Morning. Our dealers keep asking for a small freestyle quadcopter frame, sold as a bare kit, with the pilot adding the motors and electronics. I want one in the range, about 500 kits a year. It's a 115 mm frame, measured diagonally between motors, for 2.5 inch propellers. Motors are sizes 1103 to 1204, up to 16 mm across, with four M2 screws on a 9 mm circle. Controllers have their holes on a 25.5 or 26.5 mm square, and some pilots use 20 mm stacks. The camera is 14 mm wide and high, weighs 5 g and has an M2 thread each side. Its tilt is set by hand and has to stay put. There's also a 60 g battery on a strap, a video antenna (4 mm stem, 1.1 mm lead) and two receiver aerials in 3 mm straws. Pilots want to shift the aerials up or down by hand, 10 mm or more.

Keep the bare kit under 35 g. Ready to fly it's about 130 g, and each motor pulls up to 1.5 N. It must take a 5 g pull-out, and a sideways knock on one motor that stops the craft at 20 g. People will break arms anyway, so an arm has to be changeable at the field with one hex key and without lifting the electronics out. Dealers won't stock more than a few different spares. It's flown in dry weather but lands in dewy grass.

The kit should cost us no more than 45 dollars to make. We're a small sheet and plastics workshop. Two limits: the router can't take carbon or glass fibre, and our printer won't run soft filament.

## Design

## What the craft does to the frame

- Thrust: 1.5 N upward at each motor.
- Side knock: 0.130 kg × 9.81 × 20 g, about 25 N across one arm at the motor.
- Pull-out: 0.060 kg × 9.81 × 5 g, about 3 N from the battery.

The side knock sizes the arm joint, and the 35 g limit sizes the sheet.

## Propellers against a narrow body

A square X with a 115 mm diagonal puts the motors 81 mm apart. The 63.5 mm discs would then reach to within 9 mm of the middle line. A 14 mm camera needs side plates and posts at about that distance, so the blades would hit the front posts.

I spread the arms to 55° from the middle line instead. With 43.5 mm from arm screw to motor, the motors stand 70 mm apart lengthwise and 91 mm across. The discs clear each other by 6.4 mm. Their inner edges are 13.9 mm from the middle line, and the top plate beside them ends at 11.8 mm, so 2.1 mm is left in plan.

## Sheet and arm joint

The parts cut from sheet come to 12.7 cm³.

| Choice | Option | Result |
|---|---|---|
| Sheet | 6061 aluminium, thinned to 2 mm arms and 1 mm plates | Kit about 36 g, over the limit; at 1.5 mm an arm would stay bent after a 25 N upright blow (357 MPa) |
| | Polycarbonate, same sections | About a quarter of the stiffness; an arm sags 0.8 mm under thrust |
| | **Phenolic laminate, 3 mm arms and 1.5 mm plates** | 17.8 g of sheet, kit about 31 g |
| Arms | One plate with the arms cut in | A broken arm means stripping the craft |
| | Separate arms, two screws each | Four more screws and nuts, 2.6 g, and twice the work at the field |
| | **Separate arms, one screw each, roots butted together** | Needs accurate root faces |

Arms of 4 mm would be stiffer, but they add 2.7 g and leave about 1 g for scatter between batches. I stay at 3 mm.

## Stopping an arm from turning on one screw

Each root ends in a point with two flat flanks. One butts on the neighbouring arm over 4.4 mm of the middle line. The other lies for about 7.5 mm along a waisted key across the frame. A knock either way presses solid faces together.

The butt face is the worse case. Its middle has a 5.2 mm lever about the screw, so it takes 25 × 43.5 / 5.2 = 209 N. I ignore the help of clamping friction.

- Butt face: 209 / (4.4 × 3) = 16 MPa, against over 100 MPa for the laminate pressed edgewise.
- Screw: about 224 N over two shear planes of 2.07 mm², 54 MPa, against about 120 MPa for soft 304 in shear.
- Clamp plate hole: 112 / (2 × 1.5) = 37 MPa, under the same edgewise limit.
- Arm at the clamp's edge, 37 mm from the motor and 6.9 mm wide: 25 × 37 / 24 mm³ = 39 MPa, against about 125 MPa for the laminate.

All four arms are one pattern, with every other one turned over. That gives one cutting program and one spare for the dealers, which helps the cost.

The screw has only 0.05 mm of radial play in its 2.1 mm hole. The flanks are therefore held to ±0.02 mm and the nut holes within a 0.04 mm circle. At worst, arm, key and nut hole still add up to 3 × 0.02 = 0.06 mm on the key's flank alone, so the arm's screw hole must be opened slightly or the flanks held closer.

## One deck for three controller patterns

The arm screws stand on a 20 mm square, so longer ones also carry a 20 mm stack. Set square, a 25.5 mm board would have its holes 3.9 mm from the arm screws, almost touching the 5.3 mm nut flanges. I turn the board by 45°. Two holes fall on the middle line and two on side ears 18 mm out. All four are slots that run 0.7 mm outward, because round holes at the ears would leave a 26.5 mm board 0.7 mm off at each.

Press nuts sit on top of the main plate, so the arm screws pull their flanges down and the nuts stay when a screw comes out. An M2 × 8 screw runs 4.7 mm to reach the nut's shank, engages its whole 3 mm and ends 0.3 mm past it.

Six nylon posts, 22 mm long, carry the top plate. With the camera axis 13.5 mm up, a level camera has 1.5 mm above it. The battery sits on top, clear of the ground, and its strap passes through a pair of windows in the plate and pad. Taking its 3 N at mid-span between posts 63.6 mm apart, over about 14 mm of solid plate width, the top plate sees 9 MPa.

## Soft parts where things get touched or hit

Rigid plastic would neither grip nor cushion, and soft filament can't be printed here, so these parts are moulded in TPU.

- **Camera inserts** fill the 1.25 mm each side between camera and side plate. Their friction holds the tilt.
- **Arm guards** wrap the tip and put a 1.8 mm floor under the motor. They cling until the motor screws clamp them.
- **Antenna holder** slides on the rear posts over 12 mm. A 4.4 mm band in each sleeve squeezes the posts' 4.62 mm corners. Its three tubes lean three ways. Three slides in the mould cost too much at 500 a year, so the tubes are drilled in a jig.

## Pieces and processes

| Piece | Count | Material | Process | What it asks of the shape |
|---|---|---|---|---|
| Main, clamp and top plates | 1 each | Phenolic laminate, 1.5 mm | Drilled and routed | Inside corners of 0.8 mm radius or more |
| Camera plate | 2 | Phenolic laminate, 1.5 mm | Routed | Reliefs beside the tabs |
| Arm | 4 | Phenolic laminate, 3 mm | Drilled and routed | Root and holes in one set-up |
| Arm key | 1 | Phenolic laminate, 3 mm | Routed | Same sheet as the arms, so both are gripped |
| Arm guard | 4 | TPU | Moulded, one slide | Lip open toward the heel |
| Camera insert | 2 | TPU | Moulded | Parted under the boss's rim |
| Antenna holder | 1 | TPU | Moulded, then drilled | Sleeves upright |
| Battery pad | 1 | Rubber, 2 mm | Laser engraved and cut | Flat, adhesive back |

Bought: six M2 × 22 nylon posts, four press nuts, six button screws, and ten socket screws. The metal is stainless because of the dew.

## Wires, assembly and changing an arm

Motor wires run along the arms. Phenolic doesn't conduct, so a solder joint touching a plate doesn't short. The antenna's lead enters its tube through a 1.4 mm slit.

1. Press the nuts into the main plate and screw on the posts.
2. Turn it over and lay in the key. Add the first arm, the clamp plate and that arm's screw, then the other arms. Push the roots home and tighten.
3. Push on the guards, stand the camera plates with their inserts in their slots, and slide on the antenna holder.
4. Fit the top plate, which traps the camera plates without glue, then its screws and the pad.

To change an arm, take out its screw and ease the other three by half a turn. The clamp plate drops 0.2 mm and the arm slides out. A ramp on the new root's point leads it in.

## Check against the brief

| Target | Verdict |
|---|---|
| 115 mm, 2.5 inch propellers | Met: 115.0 mm, blades clear by 2.1 mm or more in plan |
| Motor pattern | Met for the holes, M2 on 9 mm, but not surely for the size: a motor 16 mm across clears the guard's lip by only 8.1 − 8 = 0.1 mm, which moulding scatter can use up, so the lip must start further out |
| Controllers | Met for 20, 25.5 and 26.5 mm: the two larger squares share four slots, from 18.0 to 18.7 mm out |
| Camera | Width met, 14 mm between bosses; tilt range and hold to be tested |
| Aerials | Travel met, 12 mm less the thickness of the receiver wires under the holder, which may take up to 2 mm; grip to be tested |
| Under 35 g | Met: 17.8 g sheet + 1.8 posts + 5.5 metal + 4 TPU + 2 pad = 31 g |
| Thrust and pull-out | Met: 1.5 × 37 / 10.3 mm³ = 5 MPa in the arm, 9 MPa in the top plate, of about 125 MPa |
| 20 g side knock | Met by calculation for the knocked arm and its screw: 39 MPa in the arm, the joint as worked above; the neighbouring arm and the key, which take the push on, to be tested |
| Arm change | To be tested for the frame: one 1.5 mm key, electronics stay in, but the press nuts must not turn in the laminate as the threadlocker breaks loose; the motor moves over on its own screws, which must suit the same key; a 20 mm stack loses one of its four fixings meanwhile |
| Few spares | Met: one arm and one guard fit every corner |
| Dewy grass | To be tested: wet laminate swells, and the root fit is fine |
| 45 dollars | Not costed: material, bought parts, labour, machine time and the three TPU moulds, spread over 500 kits a year, must be priced before release; served by the single arm pattern, the drilled tubes and standard M2 hardware |

The main weakness is the arm in upright bending. It breaks at about 125 × 10.3 / 37 = 35 N at the motor, so a hard landing on one arm's tip can snap it. With a 7 g motor and propeller it rings near 160 Hz (stiffness 3 × 8,000 × 14.6 / 37³ = 6.9 N/mm), which the controller's filters must cope with. Carbon sheet would be several times stiffer, but our router can't take it. The one-screw joint also depends on that screw: if it works loose, the arm can rock. The arm screws are therefore set with medium threadlocker. An arm change breaks it on all four: at the field they must be checked with the key before each flight, and at home each is taken out in turn and locked afresh.

design.py (build123d, millimetres) builds the pieces and their assembly, and ends with product, the parts list, where each made piece names the folder of its shop programs. Its other words: bodies: what moves as one, the first standing still; joins: how the copies of a body hold; joints: a tree, each at 0 in the pose drawn; after: joints that move first; holds_by: the pair that keeps a setting, or hand, or load; lifted: off the floor for this move; stops: copies that meet at the end of a range; order: each copy with the way it comes from, and how far; show: about six seconds of the product at work; comes_out: pulls right out; carries: the load of its use; yearly: how many are made in a year; spec: the ratings, loads, sizes and flows of such a product; tolerances: datums, sizes and fits that matter, by piece.

FILE: design.py
"""Micro freestyle quadcopter frame, 115 mm, for 2.5 inch propellers: the bare kit, as sold without motors or electronics.

x runs from nose to tail, and the origin lies under the middle of the four arm screws.
Outlines are lists of corners (x, y, radius); a name with HALF gives one side of a symmetric outline.
"""
import math

from build123d import *


# ---- Stock and hardware
PLATE_T = 1.5
ARM_T = 3
CORNER_R = 0.8  # least inside radius that the 1.5 router cutter leaves
LEAD_IN, EDGE_BREAK = 0.3, 0.2
THREAD_D, THREAD_PITCH = 2, 0.4  # M2 throughout
SCREW_HOLE_D = 2.1
SOFT_HOLE_D = 2.3  # screw holes in the moulded pieces
HEAD_D, HEAD_H, HEX_AF, HEX_DEPTH = 3.8, 2, 1.5, 1.2  # ISO 4762 M2
KNURL_COUNT, KNURL_W, KNURL_H = 24, 0.2, 1.3  # straight knurl round the head
BUTTON_D, BUTTON_H, BUTTON_RIM, BUTTON_HEX_AF = 3.5, 1.3, 0.3, 1.3  # low heads under the standoffs
PLATE_SCREW_L = 6  # 4.5 of thread in the nylon standoff
ARM_SCREW_L = 8  # engages the nut's whole 3 mm and ends 0.3 past it; set with medium threadlocker
STANDOFF_L, STANDOFF_AF, STANDOFF_THREAD_L = 22, 4, 6
NUT_D, NUT_H = 5.3, 1.7
NUT_HOLE_D = 3.3
NUT_SHANK_D, NUT_KNURL_D, NUT_TEETH, NUT_SHANK_L = 3.2, 3.5, 16, 1.3  # the teeth bite 0.1 into the hole's wall

# ---- Heights of the undersides; the frame stands on the heads of the arm screws
CLAMP_Z = HEAD_H
ARM_Z = CLAMP_Z + PLATE_T
MAIN_Z = ARM_Z + ARM_T
DECK_Z = MAIN_Z + PLATE_T
TOP_Z = DECK_Z + STANDOFF_L
PAD_Z = TOP_Z + PLATE_T

# ---- Layout
STACK_SQUARE = 20  # longer arm screws also carry a 20 x 20 controller stack
BOARD_SQUARE, LARGE_BOARD_SQUARE = 25.5, 26.5  # combined controller boards, turned by 45 degrees
ARM_ANGLE = 55  # from the body's middle line
ARM_L = 43.5  # from the arm screw to the motor axis: motors 70 x 91 apart, 115 on the diagonal
QUARTERS = [(-1, -1), (-1, 1), (1, 1), (1, -1)]  # front left, front right, rear right, rear left
ARM_SCREWS = [(sx * STACK_SQUARE / 2, sy * STACK_SQUARE / 2) for sx, sy in QUARTERS]
ARM_HEADINGS = [math.degrees(math.atan2(sy * math.sin(math.radians(ARM_ANGLE)), sx * math.cos(math.radians(ARM_ANGLE)))) for sx, sy in QUARTERS]
FRONT_POST, MIDDLE_POST, REAR_POST = (-43.3, 9.5), (-22.7, 9), (40.9, 8)
POSTS = [(x, side * y) for x, y in (FRONT_POST, MIDDLE_POST, REAR_POST) for side in (-1, 1)]

# ---- Arm, about its motor axis with +x outward
MOTOR_CIRCLE_D = 9  # motor face: 4 x M2 on a 9 mm circle, for sizes 1103 to 1204
SHAFT_HOLE_D = 4.1
TIP_HOLE_X, TIP_HOLE_D = 6.5, 3.2
MOTOR_PAD_HALF = [(13.5, 0, 3.5), (3.5, 5.9, 2.5), (0.6, 5.1, 4), (-4.1, 6.7, 2.6)]
SHANK_HALF = [(-9.2, 2.9, 8), (-36, 3.4, 60)]

# ---- Arm roots, key and clamp plate, in the frame's rear right quarter
# Each root ends in a point. One flank butts on the neighbouring arm along the middle line and the other on the key, so that
# a knock on an arm only presses solid faces together, up to 12 mm behind its screw
KEY_TIP, KEY_SIDE_BAY = (3.8, 8.5), (0, 7, 7)
KEY_WAIST, KEY_WAIST_R = 4, 2
BUTT_X, ROOT_HEEL = 7.2, (10.8, 3.6)  # where two roots part, and where the shank's edge begins
POINT_R, ROOT_R = 0.5, 2
ROOT = [(*KEY_TIP, ROOT_R), (KEY_WAIST / 2, 0, POINT_R), (BUTT_X, 0, POINT_R), (*ROOT_HEEL, ROOT_R)]
# The roots are pushed home within the play of their screws: flanks are held to plus or minus FLANK_TOL, nut holes within a circle of NUT_ZONE
FLANK_TOL, NUT_ZONE = 0.02, 0.04
RAMP_H, RAMP_ANGLE = 0.5, 30  # leads the point in between the plates
CLAMP_HOLE_D = 4  # lightening hole
CLAMP_QUARTER = [(13.3, 0, 20), (14.6, 6, 12), (17.4, 12.4, 3.5), (12.3, 16.5, 4), (8, 14, 8), (0, 6.8, 8)]

# ---- Main plate
MAIN_HALF = [(-47.3, 0, 12), (-46.1, 12.2, 2.6), (-36.5, 11, 25), (-28, 11.9, 25), (-18.5, 12, 8), (-11.3, 17, 3.5), (-4.4, 12.2, CORNER_R),
             (0, 27.3, 2.4), (4.4, 12.2, CORNER_R), (11.3, 17, 3.5), (20.5, 11.1, 18), (43.6, 11.1, 1.5), (44.9, 3, 1.5), (40.9, 0, 2)]
NOSE_WINDOW_HALF = [(-44.6, 0, 2), (-42.8, 5.8, CORNER_R), (-37.6, 4.6, 3), (-31.4, 0, 1)]
CAMERA_FLOOR_WINDOW = [(-33.6, 5.7, CORNER_R), (-27, 5.7, 1.5), (-23.4, 3, 1), (-23.4, 1.3, CORNER_R), (-27.4, 1.3, 2)]
HORSESHOE_HALF = [(-15.2, 0, 0), (-15.2, 2.8, 2.7), (-19.6, 2.8, 1.4), (-19.6, 5.7, 1.4), (-15.3, 5.7, 5), (-12.2, 3, 4), (-6.3, 3, 2.9), (-6.3, 0, 0)]
EAR_WINDOW = [(0, 6.7, 20), (4.7, 7.2, 1.9), (1.6, 15.9, 1.8), (-1.6, 15.9, 1.8), (-4.7, 7.2, 1.9)]
LEAD_WINDOW_HALF = [(7.6, 0, 1), (10.9, 4.7, 1), (16.4, 5.3, 1.2), (16.5, 0, 0)]
TAIL_SIDE_WINDOW = [(18.9, 3.3, 2.2), (24.2, 2.2, 1.2), (31.2, 6.9, CORNER_R), (25, 7, 20), (18.9, 8.2, 1.4)]
TAIL_WINDOW_HALF = [(26.4, 0, CORNER_R), (36.8, 5.6, CORNER_R), (39.4, 0, 1.2)]
BOARD_HOLE_R = BOARD_SQUARE / math.sqrt(2)
BOARD_SLOT_TRAVEL = (LARGE_BOARD_SQUARE - BOARD_SQUARE) / math.sqrt(2)

# ---- Top plate
TOP_HALF = [(-36.6, 0, 0), (-36.6, 4.8, 5), (-46.4, 7.1, 2.8), (-46.4, 13, 2.8), (-39, 11.8, 10), (-19, 11.8, 25), (-9.7, 14.3, 8), (1.5, 12.4, 22),
            (13.4, 16.2, 5), (22.5, 11, 12), (43.5, 11, 1.6), (44.4, 4.6, 1.8), (38.3, 0, 2)]
SHIELD_WINDOW_HALF = [(-32.1, 0, 0), (-32.1, 3.4, 1), (-28.5, 5.3, 1), (-19.8, 0, 1.5)]
# Windows through both the top plate and the battery pad
FRONT_WINDOW = [(-15.8, 2.9, 1.2), (-12.1, 8.6, CORNER_R), (-2.3, 2.9, CORNER_R)]
STRAP_WINDOW = [(-4.3, 8.2, 1), (4.5, 8.9, 25), (12.1, 11.1, 2), (17, 7.4, 1.8), (10.8, 2.8, 3), (1.8, 2.8, 2)]
DIAMOND_WINDOW_HALF = [(13.1, 0, 1.3), (18, 3.5, 1.5), (29, 0, 1)]
REAR_WINDOW = [(23.6, 6.7, 1), (35.9, 6.7, 1.4), (35.9, 4, 1.5), (31.3, 1.6, 3)]

# ---- Battery pad
PAD_T = 2
PAD_HALF = [(-20.4, 0, 2), (-14.4, 12.6, 3), (-9.6, 14.2, 5), (-4.5, 12.9, 10), (3.5, 12.8, 14), (13.4, 16, 4.5), (19.6, 11.8, 2), (19.6, 7.2, 1.9),
            (23.8, 7.2, 1.9), (25, 10.7, 1.5), (36, 10.7, 1.5), (39.8, 5.2, 2.5), (37.2, 0, 4)]
GRID_PITCH, DIMPLE_W, DIMPLE_DEPTH = 1.5, 0.9, 0.3  # square dimples between raised ribs that run at 45 degrees

# ---- Camera bay
CAMERA_W = 14  # nano camera, one M2 thread on each side
CAMERA_X, CAMERA_HEIGHT = -34.3, 13.5  # tilt axis, above the main plate
CHEEK_Y = 9  # middle of each camera plate
CHEEK_FRONT_X, CHEEK_REAR_X = -40.9, -25.1
TAB_X, TAB_W = -35.6, 4.2
TAB_SLOT_L, TAB_SLOT_W = 5.7, PLATE_T + 0.25  # room for the sheet's scatter
INSERT_L, INSERT_W = 8, 6
INSERT_GRIP = 0.15  # the soft plug is this much larger than its opening, and goes in by thumb
BOSS_H = CHEEK_Y - PLATE_T / 2 - CAMERA_W / 2
BOSS_RIM = 0.6  # stops the insert against the plate
CROWN_H, CROWN_W, CROWN_R = 0.9, 1.4, 1.5  # the boss is domed, and bears on the camera close round the screw
PIVOT_SLOT_L = 3.7

# ---- Arm guard
# It clings by its softness until the motor screws clamp its floor: the lip pinches the tip, and the wall's ends close behind the pad's shoulders.
GUARD_FLOOR_T, GUARD_WALL_T, GUARD_FLOOR_RIM = 1.8, 1.3, 0.3
GUARD_FLOOR_HALF = [(13.2, 0, 3.6), (3.5, 6.1, 2.5), (0.6, 5.4, 4), (-6.2, 7.5, 2.6)]
GUARD_PINCH = 0.2  # as moulded, the lip stands this much closer than the arm is thick
GUARD_INSIDE_HALF = [*MOTOR_PAD_HALF[:2], (0.6, 4.5, 4), (-4, 4.5, 1)]  # the wall's ends stand 0.2 closer than the shoulders
GUARD_WALL_X, GUARD_LIP_X = 2.3, 8.1  # where wall and lip begin
SEAT_CLEAR = 0.1  # the wall ends below the motor's seat, and the lip outside a motor of 16 across
GUARD_WALL_H = GUARD_FLOOR_T + ARM_T - SEAT_CLEAR
GUARD_LIP_Z, GUARD_LIP_T = GUARD_FLOOR_T + ARM_T - GUARD_PINCH, 1.2
LIP_LEAD_H, LIP_LEAD_L = 0.4, 0.5
WALL_END_R, WALL_EDGE_R, LIP_CORNER_R, LIP_EDGE_R = 0.5, 0.3, 0.5, 0.4

# ---- Antenna holder, about the middle of the rear standoffs
HOLDER_H, HOLDER_GAP = 10, 0.6  # gap under the top plate
HOLDER_Z = TOP_Z - HOLDER_GAP - HOLDER_H
SLEEVE_AF = 6.4
# A round bore, with a closer band half way up, grips the standoff's six corners (4.62 across) at whatever angle it was tightened
SLEEVE_BORE, SLEEVE_BAND_D, SLEEVE_BAND_L, SLEEVE_LEAD_L = 4.7, 4.4, 2, 0.6
BRIDGE_X = -2.2
BRIDGE_HALF = [(2.6, 0, 0), (2.6, 2.6, 1.5), (BRIDGE_X, 3.6, 0), (BRIDGE_X, 6, 0), (3.5, 7, 0), (3.5, 4.4, 1), (6, 2.8, 0), (6, 0, 0)]
STAY_Y, STAY_T = 7.2, 1.7  # web from each sleeve to its receiver tube
STAY_PROFILE = [(2.4, 0), (4, 0), (8.6, HOLDER_H), (2.4, HOLDER_H)]
VIDEO_MOUTH, VIDEO_RISE = (11.8, 0, 13.7), 45
VIDEO_D, VIDEO_BORE, VIDEO_SLIT = 8.2, 4, 1.4  # the slit lets the aerial's coaxial lead in
WAIST_AT, WAIST_R, WAIST_DEPTH, WAIST_SHIFT = 4.2, 2.5, 0.7, 0.4  # for a cable tie; it fades toward the slit
RECEIVER_MOUTH, RECEIVER_RISE, RECEIVER_SPLAY = (11.1, 10.9, 12), 47, 45
MOUTH_R = 0.5
RECEIVER_D, RECEIVER_BORE, RECEIVER_BORE_L = 5.6, 2.9, 6  # stretches over a 3 mm aerial straw
AERIAL_WIRE_HOLE_D = 2  # leads the receiver's wire into the straw from below


def outline(corners):
    """A face bounded by straight lines with a radius at each corner."""
    with BuildSketch() as sketch:
        with BuildLine():
            FilletPolyline(*[(x, y) for x, y, _ in corners], radius=[r for _, _, r in corners], close=True)
        make_face()
    return sketch.sketch


def flipped(corners):
    """The same corners on the other side of the middle line."""
    return [(x, -y, r) for x, y, r in reversed(corners)]


def whole(half):
    """A symmetric outline from its half; a point on the middle line with no radius is no corner."""
    corners = [c for c in half if c[1] or c[2]]
    return corners + flipped([c for c in corners if c[1]])


def fourfold(quarter):
    """An outline that is symmetric about both axes, from its quarter between +x and +y."""
    return whole(quarter + [(-x, y, r) for x, y, r in reversed(quarter) if x])


def arm_place(number, z=0):
    """Where an arm's motor axis lies, with +x along the arm."""
    return Location((*ARM_SCREWS[number], z), (0, 0, ARM_HEADINGS[number])) * Location((ARM_L, 0, 0))


def arm_seat(number):
    """Where an arm lies: the four are alike, and every other one is turned over."""
    return arm_place(number, ARM_Z + ARM_T / 2) * Rotation(180 * (number % 2), 0, 0) * Location((0, 0, -ARM_T / 2))


def on_arm(x, y, radius):
    """A corner of the rear right quarter, as its arm sees it."""
    point = (arm_place(2).inverse() * Location((x, y))).position
    return point.X, point.Y, radius


BATTERY_WINDOWS = [whole(DIAMOND_WINDOW_HALF)] + [side for w in (FRONT_WINDOW, STRAP_WINDOW, REAR_WINDOW) for side in (w, flipped(w))]


def arm_blank():
    half = MOTOR_PAD_HALF + SHANK_HALF
    return outline(half + [on_arm(*corner) for corner in ROOT] + flipped(half[1:]))


def make_arm():
    point_x = arm_blank().bounding_box().min.X
    ramp_l = RAMP_H / math.tan(math.radians(RAMP_ANGLE))
    with BuildPart() as arm:
        extrude(arm_blank(), amount=ARM_T, dir=(0, 0, 1))
        with BuildSketch():
            Circle(SHAFT_HOLE_D / 2)
            with PolarLocations(MOTOR_CIRCLE_D / 2, 4, start_angle=45):
                Circle(SCREW_HOLE_D / 2)
            with Locations((TIP_HOLE_X, 0)):
                Circle(TIP_HOLE_D / 2)
            with Locations((-ARM_L, 0)):
                Circle(SCREW_HOLE_D / 2)
        extrude(amount=ARM_T, mode=Mode.SUBTRACT)
        split(bisect_by=Plane((point_x + ramp_l, 0, ARM_T), z_dir=(RAMP_H, 0, -ramp_l)))
    return arm.part


def make_arm_key():
    """Lies across the frame between the front and the rear roots, which hold it by its waist."""
    with BuildPart() as key:
        extrude(outline(fourfold([(KEY_WAIST / 2, 0, KEY_WAIST_R), (*KEY_TIP, LEAD_IN), KEY_SIDE_BAY])), amount=ARM_T, dir=(0, 0, 1))
    return key.part


def make_clamp_plate():
    with BuildPart() as plate:
        extrude(outline(fourfold(CLAMP_QUARTER)), amount=PLATE_T, dir=(0, 0, 1))
        with BuildSketch():
            Circle(CLAMP_HOLE_D / 2)
            with Locations(ARM_SCREWS):
                Circle(SCREW_HOLE_D / 2)
        extrude(amount=PLATE_T, mode=Mode.SUBTRACT)
    return plate.part


def cage_holes():
    """Standoff holes and tab slots, alike in the main and the top plate."""
    with BuildSketch() as holes:
        with Locations(POSTS):
            Circle(SCREW_HOLE_D / 2)
        with Locations((TAB_X, -CHEEK_Y), (TAB_X, CHEEK_Y)):
            SlotOverall(TAB_SLOT_L, TAB_SLOT_W)
    return holes.sketch


def make_main_plate():
    windows = [whole(w) for w in (NOSE_WINDOW_HALF, HORSESHOE_HALF, LEAD_WINDOW_HALF, TAIL_WINDOW_HALF)]
    windows += [side for w in (CAMERA_FLOOR_WINDOW, EAR_WINDOW, TAIL_SIDE_WINDOW) for side in (w, flipped(w))]
    with BuildPart() as plate:
        extrude(outline(whole(MAIN_HALF)), amount=PLATE_T, dir=(0, 0, 1))
        for window in windows:
            extrude(outline(window), amount=PLATE_T, dir=(0, 0, 1), mode=Mode.SUBTRACT)
        extrude(cage_holes(), amount=PLATE_T, mode=Mode.SUBTRACT)
        with BuildSketch():
            with Locations(ARM_SCREWS):
                Circle(NUT_HOLE_D / 2)
            # Controller face: the slots, two on the middle line and two at the ears, take both squares
            with PolarLocations(BOARD_HOLE_R + BOARD_SLOT_TRAVEL / 2, 4):
                SlotCenterToCenter(BOARD_SLOT_TRAVEL, SCREW_HOLE_D)
        extrude(amount=PLATE_T, mode=Mode.SUBTRACT)
    return plate.part


def make_top_plate():
    with BuildPart() as plate:
        extrude(outline(whole(TOP_HALF)), amount=PLATE_T, dir=(0, 0, 1))
        for window in [whole(SHIELD_WINDOW_HALF), *BATTERY_WINDOWS]:
            extrude(outline(window), amount=PLATE_T, dir=(0, 0, 1), mode=Mode.SUBTRACT)
        extrude(cage_holes(), amount=PLATE_T, mode=Mode.SUBTRACT)
    return plate.part


def camera_plate_blank():
    """Lies flat, with x as in the frame and y up from the main plate."""
    with BuildSketch() as blank:
        with Locations((CHEEK_FRONT_X, 0)):
            Rectangle(CHEEK_REAR_X - CHEEK_FRONT_X, STANDOFF_L, align=Align.MIN)
        with Locations((TAB_X, STANDOFF_L / 2)):
            RectangleRounded(TAB_W, STANDOFF_L + 2 * PLATE_T, LEAD_IN)
    return blank.sketch


def make_camera_plate():
    with BuildPart() as plate:
        extrude(camera_plate_blank(), amount=PLATE_T)
        with BuildSketch():
            with Locations((TAB_X, STANDOFF_L / 2)):
                with GridLocations(TAB_W + 2 * CORNER_R, STANDOFF_L, 2, 2):  # reliefs beside the tabs, so that the shoulders seat
                    Circle(CORNER_R)
            with Locations((CAMERA_X, CAMERA_HEIGHT)):
                SlotOverall(INSERT_L, INSERT_W)
        extrude(amount=PLATE_T, mode=Mode.SUBTRACT)
    return plate.part


def pad_blank():
    with BuildSketch() as blank:
        add(outline(whole(PAD_HALF)))
        for window in BATTERY_WINDOWS:
            add(outline(window), mode=Mode.SUBTRACT)
    return blank.sketch


def dimple_centres():
    """The grid of the pad's sheet, which runs out over the cut edges."""
    step = GRID_PITCH / math.sqrt(2)
    xs, ys = [x for x, _, _ in PAD_HALF], [y for _, y, _ in PAD_HALF]
    rows = round(max(ys) / step)
    return [(i * step, j * step) for j in range(-rows, rows + 1) for i in range(round(min(xs) / step), round(max(xs) / step) + 1) if (i + j) % 2 == 0]


def make_battery_pad():
    """Self-adhesive rubber sheet."""
    with BuildPart() as pad:
        extrude(pad_blank(), amount=PAD_T, dir=(0, 0, 1))
        with Locations([(x, y, PAD_T) for x, y in dimple_centres()]):
            Box(DIMPLE_W, DIMPLE_W, 2 * DIMPLE_DEPTH, rotation=(0, 0, 45), mode=Mode.SUBTRACT)
    return pad.part


def make_camera_insert():
    """z = 0 is the plate's inner face; the boss points up, toward the camera."""
    with BuildPart() as insert:
        with BuildSketch():
            SlotOverall(INSERT_L + 2 * BOSS_RIM, INSERT_W + 2 * BOSS_RIM)
        extrude(amount=BOSS_H)
        chamfer(insert.edges().group_by(Axis.Z)[-1], CROWN_W, CROWN_H, reference=insert.faces().sort_by(Axis.Z)[-1])
        fillet(insert.edges().group_by(Axis.Z)[-1], CROWN_R)
        with BuildSketch():
            SlotOverall(INSERT_L + INSERT_GRIP, INSERT_W + INSERT_GRIP)
        extrude(amount=-PLATE_T)
        chamfer(insert.edges().group_by(Axis.Z)[0], LEAD_IN)
        with BuildSketch():
            SlotOverall(PIVOT_SLOT_L, SOFT_HOLE_D)
        extrude(amount=PLATE_T + BOSS_H, both=True, mode=Mode.SUBTRACT)
    return insert.part


def cut_off(face, x, radius):
    """What lies of a face outward of x, with the cut's corners rounded."""
    with BuildSketch() as sketch:
        add(face)
        split(bisect_by=Plane.YZ.offset(x))
        fillet(sketch.vertices().group_by(Axis.X)[0], radius)
    return sketch.sketch


def guard_pocket():
    """The room for the arm's tip, with a lead-in under the lip."""
    inside = outline(whole(GUARD_INSIDE_HALF))
    box, mouth_z = inside.bounding_box(), GUARD_LIP_Z + LIP_LEAD_H
    with BuildPart() as pocket:
        with BuildSketch(Plane.XZ):
            Polygon((box.min.X, GUARD_FLOOR_T), (box.max.X + GUARD_WALL_T, GUARD_FLOOR_T), (box.max.X + GUARD_WALL_T, GUARD_LIP_Z),
                    (GUARD_LIP_X + LIP_LEAD_L, GUARD_LIP_Z), (GUARD_LIP_X, mouth_z), (box.min.X, mouth_z), align=None)
        extrude(amount=box.size.Y, both=True)
        extrude(inside, amount=GUARD_LIP_Z + GUARD_LIP_T, dir=(0, 0, 1), mode=Mode.INTERSECT)
    return pocket.part


def make_arm_guard():
    """About the motor axis, with the floor's underside at z = 0. The motor screws pass through the floor, and its middle hole clears the shaft."""
    pad, inside = outline(whole(GUARD_FLOOR_HALF)), outline(whole(GUARD_INSIDE_HALF))
    floor, outside = offset(pad, GUARD_FLOOR_RIM), offset(pad, GUARD_WALL_T)
    wall, nose = cut_off(outside - inside, GUARD_WALL_X, WALL_END_R), cut_off(outside, GUARD_LIP_X, LIP_CORNER_R)
    with BuildPart() as guard:
        extrude(wall, amount=GUARD_WALL_H, dir=(0, 0, 1))
        fillet(guard.edges().group_by(Axis.Z)[-1], WALL_EDGE_R)
        extrude(nose, amount=GUARD_LIP_Z + GUARD_LIP_T, dir=(0, 0, 1))
        fillet(guard.edges().group_by(Axis.Z)[-1], LIP_EDGE_R)
        extrude(floor, amount=GUARD_FLOOR_T, dir=(0, 0, 1))
        add(guard_pocket(), mode=Mode.SUBTRACT)
        with BuildSketch():
            Circle(SHAFT_HOLE_D / 2)
            with PolarLocations(MOTOR_CIRCLE_D / 2, 4, start_angle=45):
                Circle(SOFT_HOLE_D / 2)
        extrude(amount=GUARD_FLOOR_T, mode=Mode.SUBTRACT)
    return guard.part


def mouth_plane(mouth, rise, splay, side=1):
    """The plane of a tube's mouth; its z runs down the tube and its x is level."""
    up, out = math.radians(rise), math.radians(side * splay)
    axis = Vector(math.cos(up) * math.cos(out), math.cos(up) * math.sin(out), math.sin(up))
    return Plane((mouth[0], side * mouth[1], mouth[2]), x_dir=(-math.sin(out), math.cos(out), 0), z_dir=-axis)


def stub(diameter, length):
    """A tube before it is bored, with its rounded mouth at z = 0."""
    with BuildPart() as rod:
        Cylinder(diameter / 2, length, align=(Align.CENTER, Align.CENTER, Align.MIN))
        fillet(rod.edges().group_by(Axis.Z)[0], MOUTH_R)
    return rod.part


def turned(steps):
    """A round body about z, from its (diameter, z) steps."""
    with BuildPart() as body:
        with BuildSketch(Plane.XZ):
            Polygon((0, steps[0][1]), *[(d / 2, z) for d, z in steps], (0, steps[-1][1]), align=None)
        revolve(axis=Axis.Z)
    return body.part


def sleeve_bore():
    band_z = (HOLDER_H - SLEEVE_BAND_L) / 2
    lower = [(SLEEVE_BORE + 2 * EDGE_BREAK, 0), (SLEEVE_BORE, LEAD_IN), (SLEEVE_BORE, band_z - SLEEVE_LEAD_L), (SLEEVE_BAND_D, band_z)]
    return turned(lower + [(d, HOLDER_H - z) for d, z in reversed(lower)])


VIDEO_PLANE = mouth_plane(VIDEO_MOUTH, VIDEO_RISE, 0)
RECEIVER_PLANES = [mouth_plane(RECEIVER_MOUTH, RECEIVER_RISE, RECEIVER_SPLAY, side) for side in (-1, 1)]
TUBE_L = 2 * VIDEO_MOUTH[2]  # reaches past the holder's foot
SLEEVES = [(0, side * REAR_POST[1]) for side in (-1, 1)]


def holder_blank():
    """The antenna holder as moulded, before its tubes are bored."""
    with BuildPart() as holder:
        add(VIDEO_PLANE * stub(VIDEO_D, TUBE_L))
        with Locations(VIDEO_PLANE.location * Location((0, -WAIST_SHIFT, WAIST_AT))):
            Torus(VIDEO_D / 2 + WAIST_R - WAIST_DEPTH, WAIST_R, mode=Mode.SUBTRACT)
        with Locations(*RECEIVER_PLANES):
            add(stub(RECEIVER_D, TUBE_L))
        split(bisect_by=Plane.XY)
        split(bisect_by=Plane.YZ.offset(BRIDGE_X))
        extrude(outline(whole(BRIDGE_HALF)), amount=HOLDER_H, dir=(0, 0, 1))
        with BuildSketch():
            with Locations(SLEEVES):
                RegularPolygon(SLEEVE_AF / 2, 6, major_radius=False)
        extrude(amount=HOLDER_H)
        with BuildSketch(Plane.XZ.offset(STAY_Y), Plane.XZ.offset(-STAY_Y)):
            Polygon(*STAY_PROFILE, align=None)
        extrude(amount=STAY_T / 2, both=True)
        with Locations(SLEEVES):
            add(sleeve_bore(), mode=Mode.SUBTRACT)
        with BuildSketch(VIDEO_PLANE):
            Rectangle(VIDEO_SLIT, VIDEO_D, align=(Align.CENTER, Align.MAX))
        extrude(amount=TUBE_L, mode=Mode.SUBTRACT)
    return holder.part


def make_antenna_holder():
    with BuildPart() as holder:
        add(holder_blank())
        for mouths, diameter, depth in (([VIDEO_PLANE], VIDEO_BORE, TUBE_L), (RECEIVER_PLANES, AERIAL_WIRE_HOLE_D, TUBE_L),
                                        (RECEIVER_PLANES, RECEIVER_BORE, RECEIVER_BORE_L)):
            with BuildSketch(*mouths):
                Circle(diameter / 2)
            extrude(amount=depth, mode=Mode.SUBTRACT)
        with Locations(*RECEIVER_PLANES):
            Cone(RECEIVER_BORE / 2 + LEAD_IN, RECEIVER_BORE / 2, LEAD_IN, align=(Align.CENTER, Align.CENTER, Align.MIN), mode=Mode.SUBTRACT)
    return holder.part


def make_standoff():
    up = (Align.CENTER, Align.CENTER, Align.MIN)
    with BuildPart() as standoff:
        Cylinder(0.59 * STANDOFF_AF, STANDOFF_L, align=up)
        chamfer(standoff.edges().filter_by(GeomType.CIRCLE), LEAD_IN)
        with BuildSketch():
            RegularPolygon(STANDOFF_AF / 2, 6, major_radius=False)
        extrude(amount=STANDOFF_L, mode=Mode.INTERSECT)
        with Locations((0, 0, 0), (0, 0, STANDOFF_L - STANDOFF_THREAD_L)):
            Cylinder(THREAD_D / 2, STANDOFF_THREAD_L, align=up, mode=Mode.SUBTRACT)
    return standoff.part


def make_press_nut():
    """z = 0 is the flange's seat."""
    with BuildPart() as nut:
        with BuildSketch():
            Circle(NUT_D / 2)
        extrude(amount=NUT_H)
        chamfer(nut.edges().group_by(Axis.Z)[-1], EDGE_BREAK)
        with BuildSketch():
            Circle(NUT_SHANK_D / 2)
        extrude(amount=-NUT_SHANK_L)
        chamfer(nut.edges().group_by(Axis.Z)[0], EDGE_BREAK)
        with BuildSketch():
            with PolarLocations(NUT_KNURL_D / 2 - KNURL_W, NUT_TEETH):
                RegularPolygon(KNURL_W, 4)
        extrude(amount=LEAD_IN - NUT_SHANK_L)
        with Locations((0, 0, NUT_H)):
            CounterSinkHole(THREAD_D / 2, THREAD_D / 2 + EDGE_BREAK, counter_sink_angle=90)
    return nut.part


def socket_screw(length):
    with BuildPart() as screw:
        with BuildSketch():
            Circle(HEAD_D / 2)
        extrude(amount=HEAD_H)
        fillet(screw.edges().group_by(Axis.Z)[-1], LEAD_IN)
        with PolarLocations(HEAD_D / 2, KNURL_COUNT, start_angle=180 / KNURL_COUNT):
            Box(KNURL_W, KNURL_W, 2 * KNURL_H, rotation=(0, 0, 45), mode=Mode.SUBTRACT)
        with BuildSketch():
            Circle(THREAD_D / 2)
        extrude(amount=-length)
        chamfer(screw.edges().group_by(Axis.Z)[0], EDGE_BREAK)
        with BuildSketch(Plane.XY.offset(HEAD_H)):
            RegularPolygon(HEX_AF / 2, 6, major_radius=False)
        extrude(amount=-HEX_DEPTH, mode=Mode.SUBTRACT)
    return screw.part


def make_top_screw():
    return socket_screw(PLATE_SCREW_L)


def make_bottom_screw():
    with BuildPart() as screw:
        with BuildSketch(Plane.XZ):
            with BuildLine():
                Polyline((0, BUTTON_H), (0, -PLATE_SCREW_L), (THREAD_D / 2, -PLATE_SCREW_L), (THREAD_D / 2, 0), (BUTTON_D / 2, 0), (BUTTON_D / 2, BUTTON_RIM))
                RadiusArc((BUTTON_D / 2, BUTTON_RIM), (BUTTON_D / 4, BUTTON_H), -BUTTON_D / 2)
                Line((BUTTON_D / 4, BUTTON_H), (0, BUTTON_H))
            make_face()
        revolve(axis=Axis.Z)
        chamfer(screw.edges().group_by(Axis.Z)[0], EDGE_BREAK)
        with BuildSketch(Plane.XY.offset(BUTTON_H)):
            RegularPolygon(BUTTON_HEX_AF / 2, 6, major_radius=False)
        extrude(amount=BUTTON_RIM - BUTTON_H, mode=Mode.SUBTRACT)
    return screw.part


def make_arm_screw():
    return socket_screw(ARM_SCREW_L)


if __name__ == "__main__":
    arm, guard, cheek, insert = make_arm(), make_arm_guard(), make_camera_plate(), make_camera_insert()
    standoff, nut = make_standoff(), make_press_nut()
    top_screw, bottom_screw, arm_screw = make_top_screw(), make_bottom_screw(), make_arm_screw()
    assembly = Compound(children=[
        Location((0, 0, MAIN_Z)) * make_main_plate(),  # Main plate-1
        Location((0, 0, CLAMP_Z)) * make_clamp_plate(),  # Clamp plate-1
        Location((0, 0, ARM_Z)) * make_arm_key(),  # Arm key-1
        *[arm_seat(k) * arm for k in range(4)],  # Arm
        *[arm_place(k, ARM_Z - GUARD_FLOOR_T) * guard for k in range(4)],  # Arm guard
        *[Location((x, y, DECK_Z)) * nut for x, y in ARM_SCREWS],  # Press nut
        *[Location((x, y, CLAMP_Z), (180, 0, 0)) * arm_screw for x, y in ARM_SCREWS],  # Arm screw
        *[Location((x, y, DECK_Z)) * standoff for x, y in POSTS],  # Standoff
        *[Location((x, y, MAIN_Z), (180, 0, 0)) * bottom_screw for x, y in POSTS],  # Bottom screw
        *[Location((x, y, PAD_Z)) * top_screw for x, y in POSTS],  # Top screw
        *[Location((0, side * CHEEK_Y + PLATE_T / 2, DECK_Z), (90, 0, 0)) * cheek for side in (-1, 1)],  # Camera plate
        *[Location((CAMERA_X, side * (CHEEK_Y - PLATE_T / 2), DECK_Z + CAMERA_HEIGHT), (side * 90, 0, 0)) * insert for side in (-1, 1)],  # Camera insert
        Location((REAR_POST[0], 0, HOLDER_Z)) * make_antenna_holder(),  # Antenna holder-1
        Location((0, 0, TOP_Z)) * make_top_plate(),  # Top plate-1
        Location((0, 0, PAD_Z)) * make_battery_pad(),  # Battery pad-1
    ])


def copies(name, first, last):
    return [f"{name}-{n}" for n in range(first, last + 1)]


def screws_for(arms):
    """How far each arm screw is turned to free these arms."""
    return {f"{corner} screw": SCREW_OUT if corner in arms else SCREW_EASED for corner in CORNERS}


def flank(start, end):
    """The gauged face of an arm or the key between two corners."""
    return {"at": [(start[0] + end[0]) / 2, (start[1] + end[1]) / 2, ARM_T / 2], "place": FLANK_TOL}


UP, DOWN = [0, 0, 1], [0, 0, -1]
CORNERS = ["front left", "front right", "rear right", "rear left"]
ARM_WAYS = [[math.cos(math.radians(a)), math.sin(math.radians(a)), 0] for a in ARM_HEADINGS]
SCREW_OUT = 360 * ARM_SCREW_L / THREAD_PITCH
SCREW_EASED = 180
CLAMP_DROP = SCREW_EASED / 360 * THREAD_PITCH
ARM_OUT = 20
ARM_FLANKS = [flank(on_arm(*start), on_arm(*end)) for start, end in (ROOT[:2], ROOT[1:3])]
KEY_FLANKS = [flank(*[(sx * x, sy * y) for x, y, _ in ROOT[:2]]) for sx, sy in QUARTERS]
THRUST_N = 1.5  # full thrust of a 1204 motor on a 2.5 inch propeller
BATTERY_N = 3  # a 60 g pack in a 5 g pull-out
KNOCK_N = 25  # a 130 g craft stopped at 20 g by a blow on the side of one motor; an estimate
CARBON = {"material": "phenolic laminate", "finish": "#45454d plastic"}
BLACK_TPU = {"material": "TPU", "finish": "#2c2d34 plastic"}
product = {
    "name": "Micro freestyle quadcopter frame, 115 mm",
    "yearly": 500,
    "pieces": {
        "Main plate": {"folder": "main_plate", **CARBON},
        "Clamp plate": {"folder": "clamp_plate", **CARBON},
        "Top plate": {"folder": "top_plate", **CARBON},
        "Camera plate": {"folder": "camera_plate", **CARBON},
        "Arm": {"folder": "arm", **CARBON},
        "Arm key": {"folder": "arm_key", **CARBON},
        "Arm guard": {"folder": "arm_guard", **BLACK_TPU},
        "Antenna holder": {"folder": "antenna_holder", **BLACK_TPU},
        "Camera insert": {"folder": "camera_insert", "material": "TPU", "finish": "#e0201a plastic"},
        "Battery pad": {"folder": "battery_pad", "material": "rubber", "finish": "#3a3a41 rubber"},
        "Standoff": {"bought": "hexagon standoff M2 x 22, female-female, 4 across flats, black nylon", "material": "PA6", "finish": "#26262c plastic", "grams": 0.3,
                     "threads": [{"male": False, "d": THREAD_D, "pitch": THREAD_PITCH, "from": [0, 0, a], "to": [0, 0, b]}
                                 for a, b in ((0, STANDOFF_THREAD_L), (STANDOFF_L, STANDOFF_L - STANDOFF_THREAD_L))]},
        "Press nut": {"bought": "knurled press nut M2 for 1.5 mm sheet, stainless", "material": "stainless steel 304", "finish": "stainless steel", "grams": 0.3,
                      "threads": [{"male": False, "d": THREAD_D, "pitch": THREAD_PITCH, "from": [0, 0, -NUT_SHANK_L], "to": [0, 0, NUT_H]}]},
        "Bottom screw": {"bought": f"button head socket screw M2 x {PLATE_SCREW_L}, stainless", "material": "stainless steel 304", "finish": "stainless steel", "grams": 0.2,
                         "threads": [{"male": True, "d": THREAD_D, "pitch": THREAD_PITCH, "from": [0, 0, 0], "to": [0, 0, -PLATE_SCREW_L]}]},
        "Top screw": {"bought": f"ISO4762 M2x{PLATE_SCREW_L}", "material": "stainless steel 304", "finish": "stainless steel"},
        "Arm screw": {"bought": f"ISO4762 M2x{ARM_SCREW_L}", "material": "stainless steel 304", "finish": "stainless steel"},
    },
    "joins": [*[[f"Press nut-{n}", "Main plate-1", "press"] for n in range(1, 5)],
              *[[f"Arm guard-{n}", f"Arm-{n}", "clamp"] for n in range(1, 5)],
              *[[f"Camera insert-{n}", f"Camera plate-{n}", "press"] for n in (1, 2)],
              ["Battery pad-1", "Top plate-1", "glue"]],
    # The kit has no drives, boards or cables. What moves is moved by hand: the antenna holder is set in height, and an arm is changed
    # with its screw out and the others eased half a turn, so that the clamp plate drops and frees it.
    "bodies": {"frame": ["Main plate-1"],
               "antenna holder": ["Antenna holder-1"],
               "clamp plate": ["Clamp plate-1"],
               **{f"{corner} screw": [f"Arm screw-{n}"] for n, corner in enumerate(CORNERS, 1)},
               **{f"{corner} arm": [f"Arm-{n}", f"Arm guard-{n}"] for n, corner in enumerate(CORNERS, 1)}},
    "joints": [{"name": "antenna height", "type": "slide", "on": "frame", "moves": "antenna holder", "at": [REAR_POST[0], 0, HOLDER_Z], "axis": [0, 0, 1],
                "range": [DECK_Z - HOLDER_Z, HOLDER_GAP], "holds_by": ["Antenna holder-1", "Standoff-5"]},
               *[{"name": f"{corner} screw", "type": "screw", "on": "frame", "moves": f"{corner} screw", "at": [*at, CLAMP_Z], "axis": [0, 0, -1],
                  "pitch": THREAD_PITCH, "range": [0, SCREW_OUT], "comes_out": True, "lifted": True} for corner, at in zip(CORNERS, ARM_SCREWS)],
               {"name": "clamp", "type": "slide", "on": "frame", "moves": "clamp plate", "at": [0, 0, CLAMP_Z], "axis": DOWN,
                "range": [0, CLAMP_DROP], "lifted": True, "after": screws_for([])},
               *[{"name": f"{corner} arm", "type": "slide", "on": "frame", "moves": f"{corner} arm", "at": [*at, ARM_Z + ARM_T / 2], "axis": way,
                  "range": [0, ARM_OUT], "comes_out": True, "lifted": True, "after": {**screws_for([corner]), "clamp": CLAMP_DROP}} for corner, at, way in zip(CORNERS, ARM_SCREWS, ARM_WAYS)]],
    "stops": [{"joint": "antenna height", "at": DECK_Z - HOLDER_Z, "between": ["Antenna holder-1", "Main plate-1"]},
              {"joint": "antenna height", "at": HOLDER_GAP, "between": ["Antenna holder-1", "Top plate-1"]},
              {"joint": "clamp", "at": 0, "between": ["Clamp plate-1", "Arm key-1"]},
              {"joint": "clamp", "at": CLAMP_DROP, "between": ["Clamp plate-1", "Arm screw-1"]},
              *[{"joint": f"{corner} arm", "at": 0, "between": [f"Arm-{n}", "Arm key-1"]} for n, corner in enumerate(CORNERS, 1)]],
    # The arms go on one at a time, with the main plate upside down on its standoffs: one gripper holds the arm home while its screw is run in
    # to half a turn from tight. The first two screws pilot the clamp plate, the roots centre the key, and then all four are tightened.
    "order": [{"put": ["Main plate-1"]},
              {"put": copies("Press nut", 1, 4), "from": UP, "travel": 10},
              {"put": copies("Standoff", 1, 6), "from": UP, "travel": 10},
              {"put": copies("Bottom screw", 1, 6), "from": DOWN, "travel": 10},
              {"put": ["Arm key-1"], "from": DOWN, "travel": 10},
              {"put": ["Arm-1"], "from": ARM_WAYS[0], "travel": ARM_OUT},
              {"put": ["Clamp plate-1"], "from": DOWN, "travel": 10},
              {"put": ["Arm screw-1"], "from": DOWN, "travel": 12},
              *[step for n in (3, 2, 4) for step in (
                  {"put": [f"Arm-{n}"], "from": ARM_WAYS[n - 1], "travel": ARM_OUT},
                  {"put": [f"Arm screw-{n}"], "from": DOWN, "travel": 12})],
              *[{"put": [f"Arm guard-{n}"], "from": way, "travel": 20} for n, way in enumerate(ARM_WAYS, 1)],
              *[step for n, side in ((1, -1), (2, 1)) for step in (
                  {"group": f"camera side {n}", "steps": [{"put": [f"Camera plate-{n}"]}, {"put": [f"Camera insert-{n}"], "from": [0, -side, 0], "travel": 6}]},
                  {"put": [f"@camera side {n}"], "from": UP, "travel": 30})],
              {"put": ["Antenna holder-1"], "from": UP, "travel": 20},
              {"put": ["Top plate-1"], "from": UP, "travel": 15},
              {"put": copies("Top screw", 1, 6), "from": UP, "travel": 10},
              {"put": ["Battery pad-1"], "from": UP, "travel": 10}],
    "show": [step for pair, height in ((CORNERS[::2], DECK_Z - HOLDER_Z), (CORNERS[1::2], 0)) for step in (
        {"move": {**screws_for(pair), "clamp": CLAMP_DROP}, "seconds": 0.7},
        {"move": {**{f"{corner} arm": ARM_OUT for corner in pair}, "antenna height": height}, "seconds": 1},
        {"move": {f"{corner} arm": 0 for corner in pair}, "seconds": 0.8},
        {"move": {**{f"{corner} screw": 0 for corner in CORNERS}, "clamp": 0}, "seconds": 0.7})],
    "tolerances": {"Arm": {"datums": [[-ARM_L / 2, 0, 0], [-ARM_L, 0, ARM_T / 2], [0, 0, ARM_T / 2]], "features": ARM_FLANKS},
                   "Arm key": {"datums": [[0, 0, 0], *[face["at"] for face in KEY_FLANKS[:2]]], "features": KEY_FLANKS},
                   "Main plate": {"features": [{"at": [x, y, PLATE_T / 2], "position": NUT_ZONE} for x, y in ARM_SCREWS]}},
    "carries": [{"on": ["Battery pad-1"], "newtons": BATTERY_N}],
    "spec": {"grams": 31,
             "mates": [["Arm-1", f"PCD {MOTOR_CIRCLE_D}"], ["Main plate-1", f"holes {STACK_SQUARE}"]],
             "loads": [*[{"on": f"Arm-{n + 1}", "newtons": THRUST_N, "way": UP, "at": list(arm_place(n, MAIN_Z).position)} for n in range(4)],
                       {"on": "Arm-1", "newtons": KNOCK_N, "way": [-ARM_WAYS[0][1], ARM_WAYS[0][0], 0], "at": list(arm_place(0, ARM_Z + ARM_T / 2).position)}]},
}
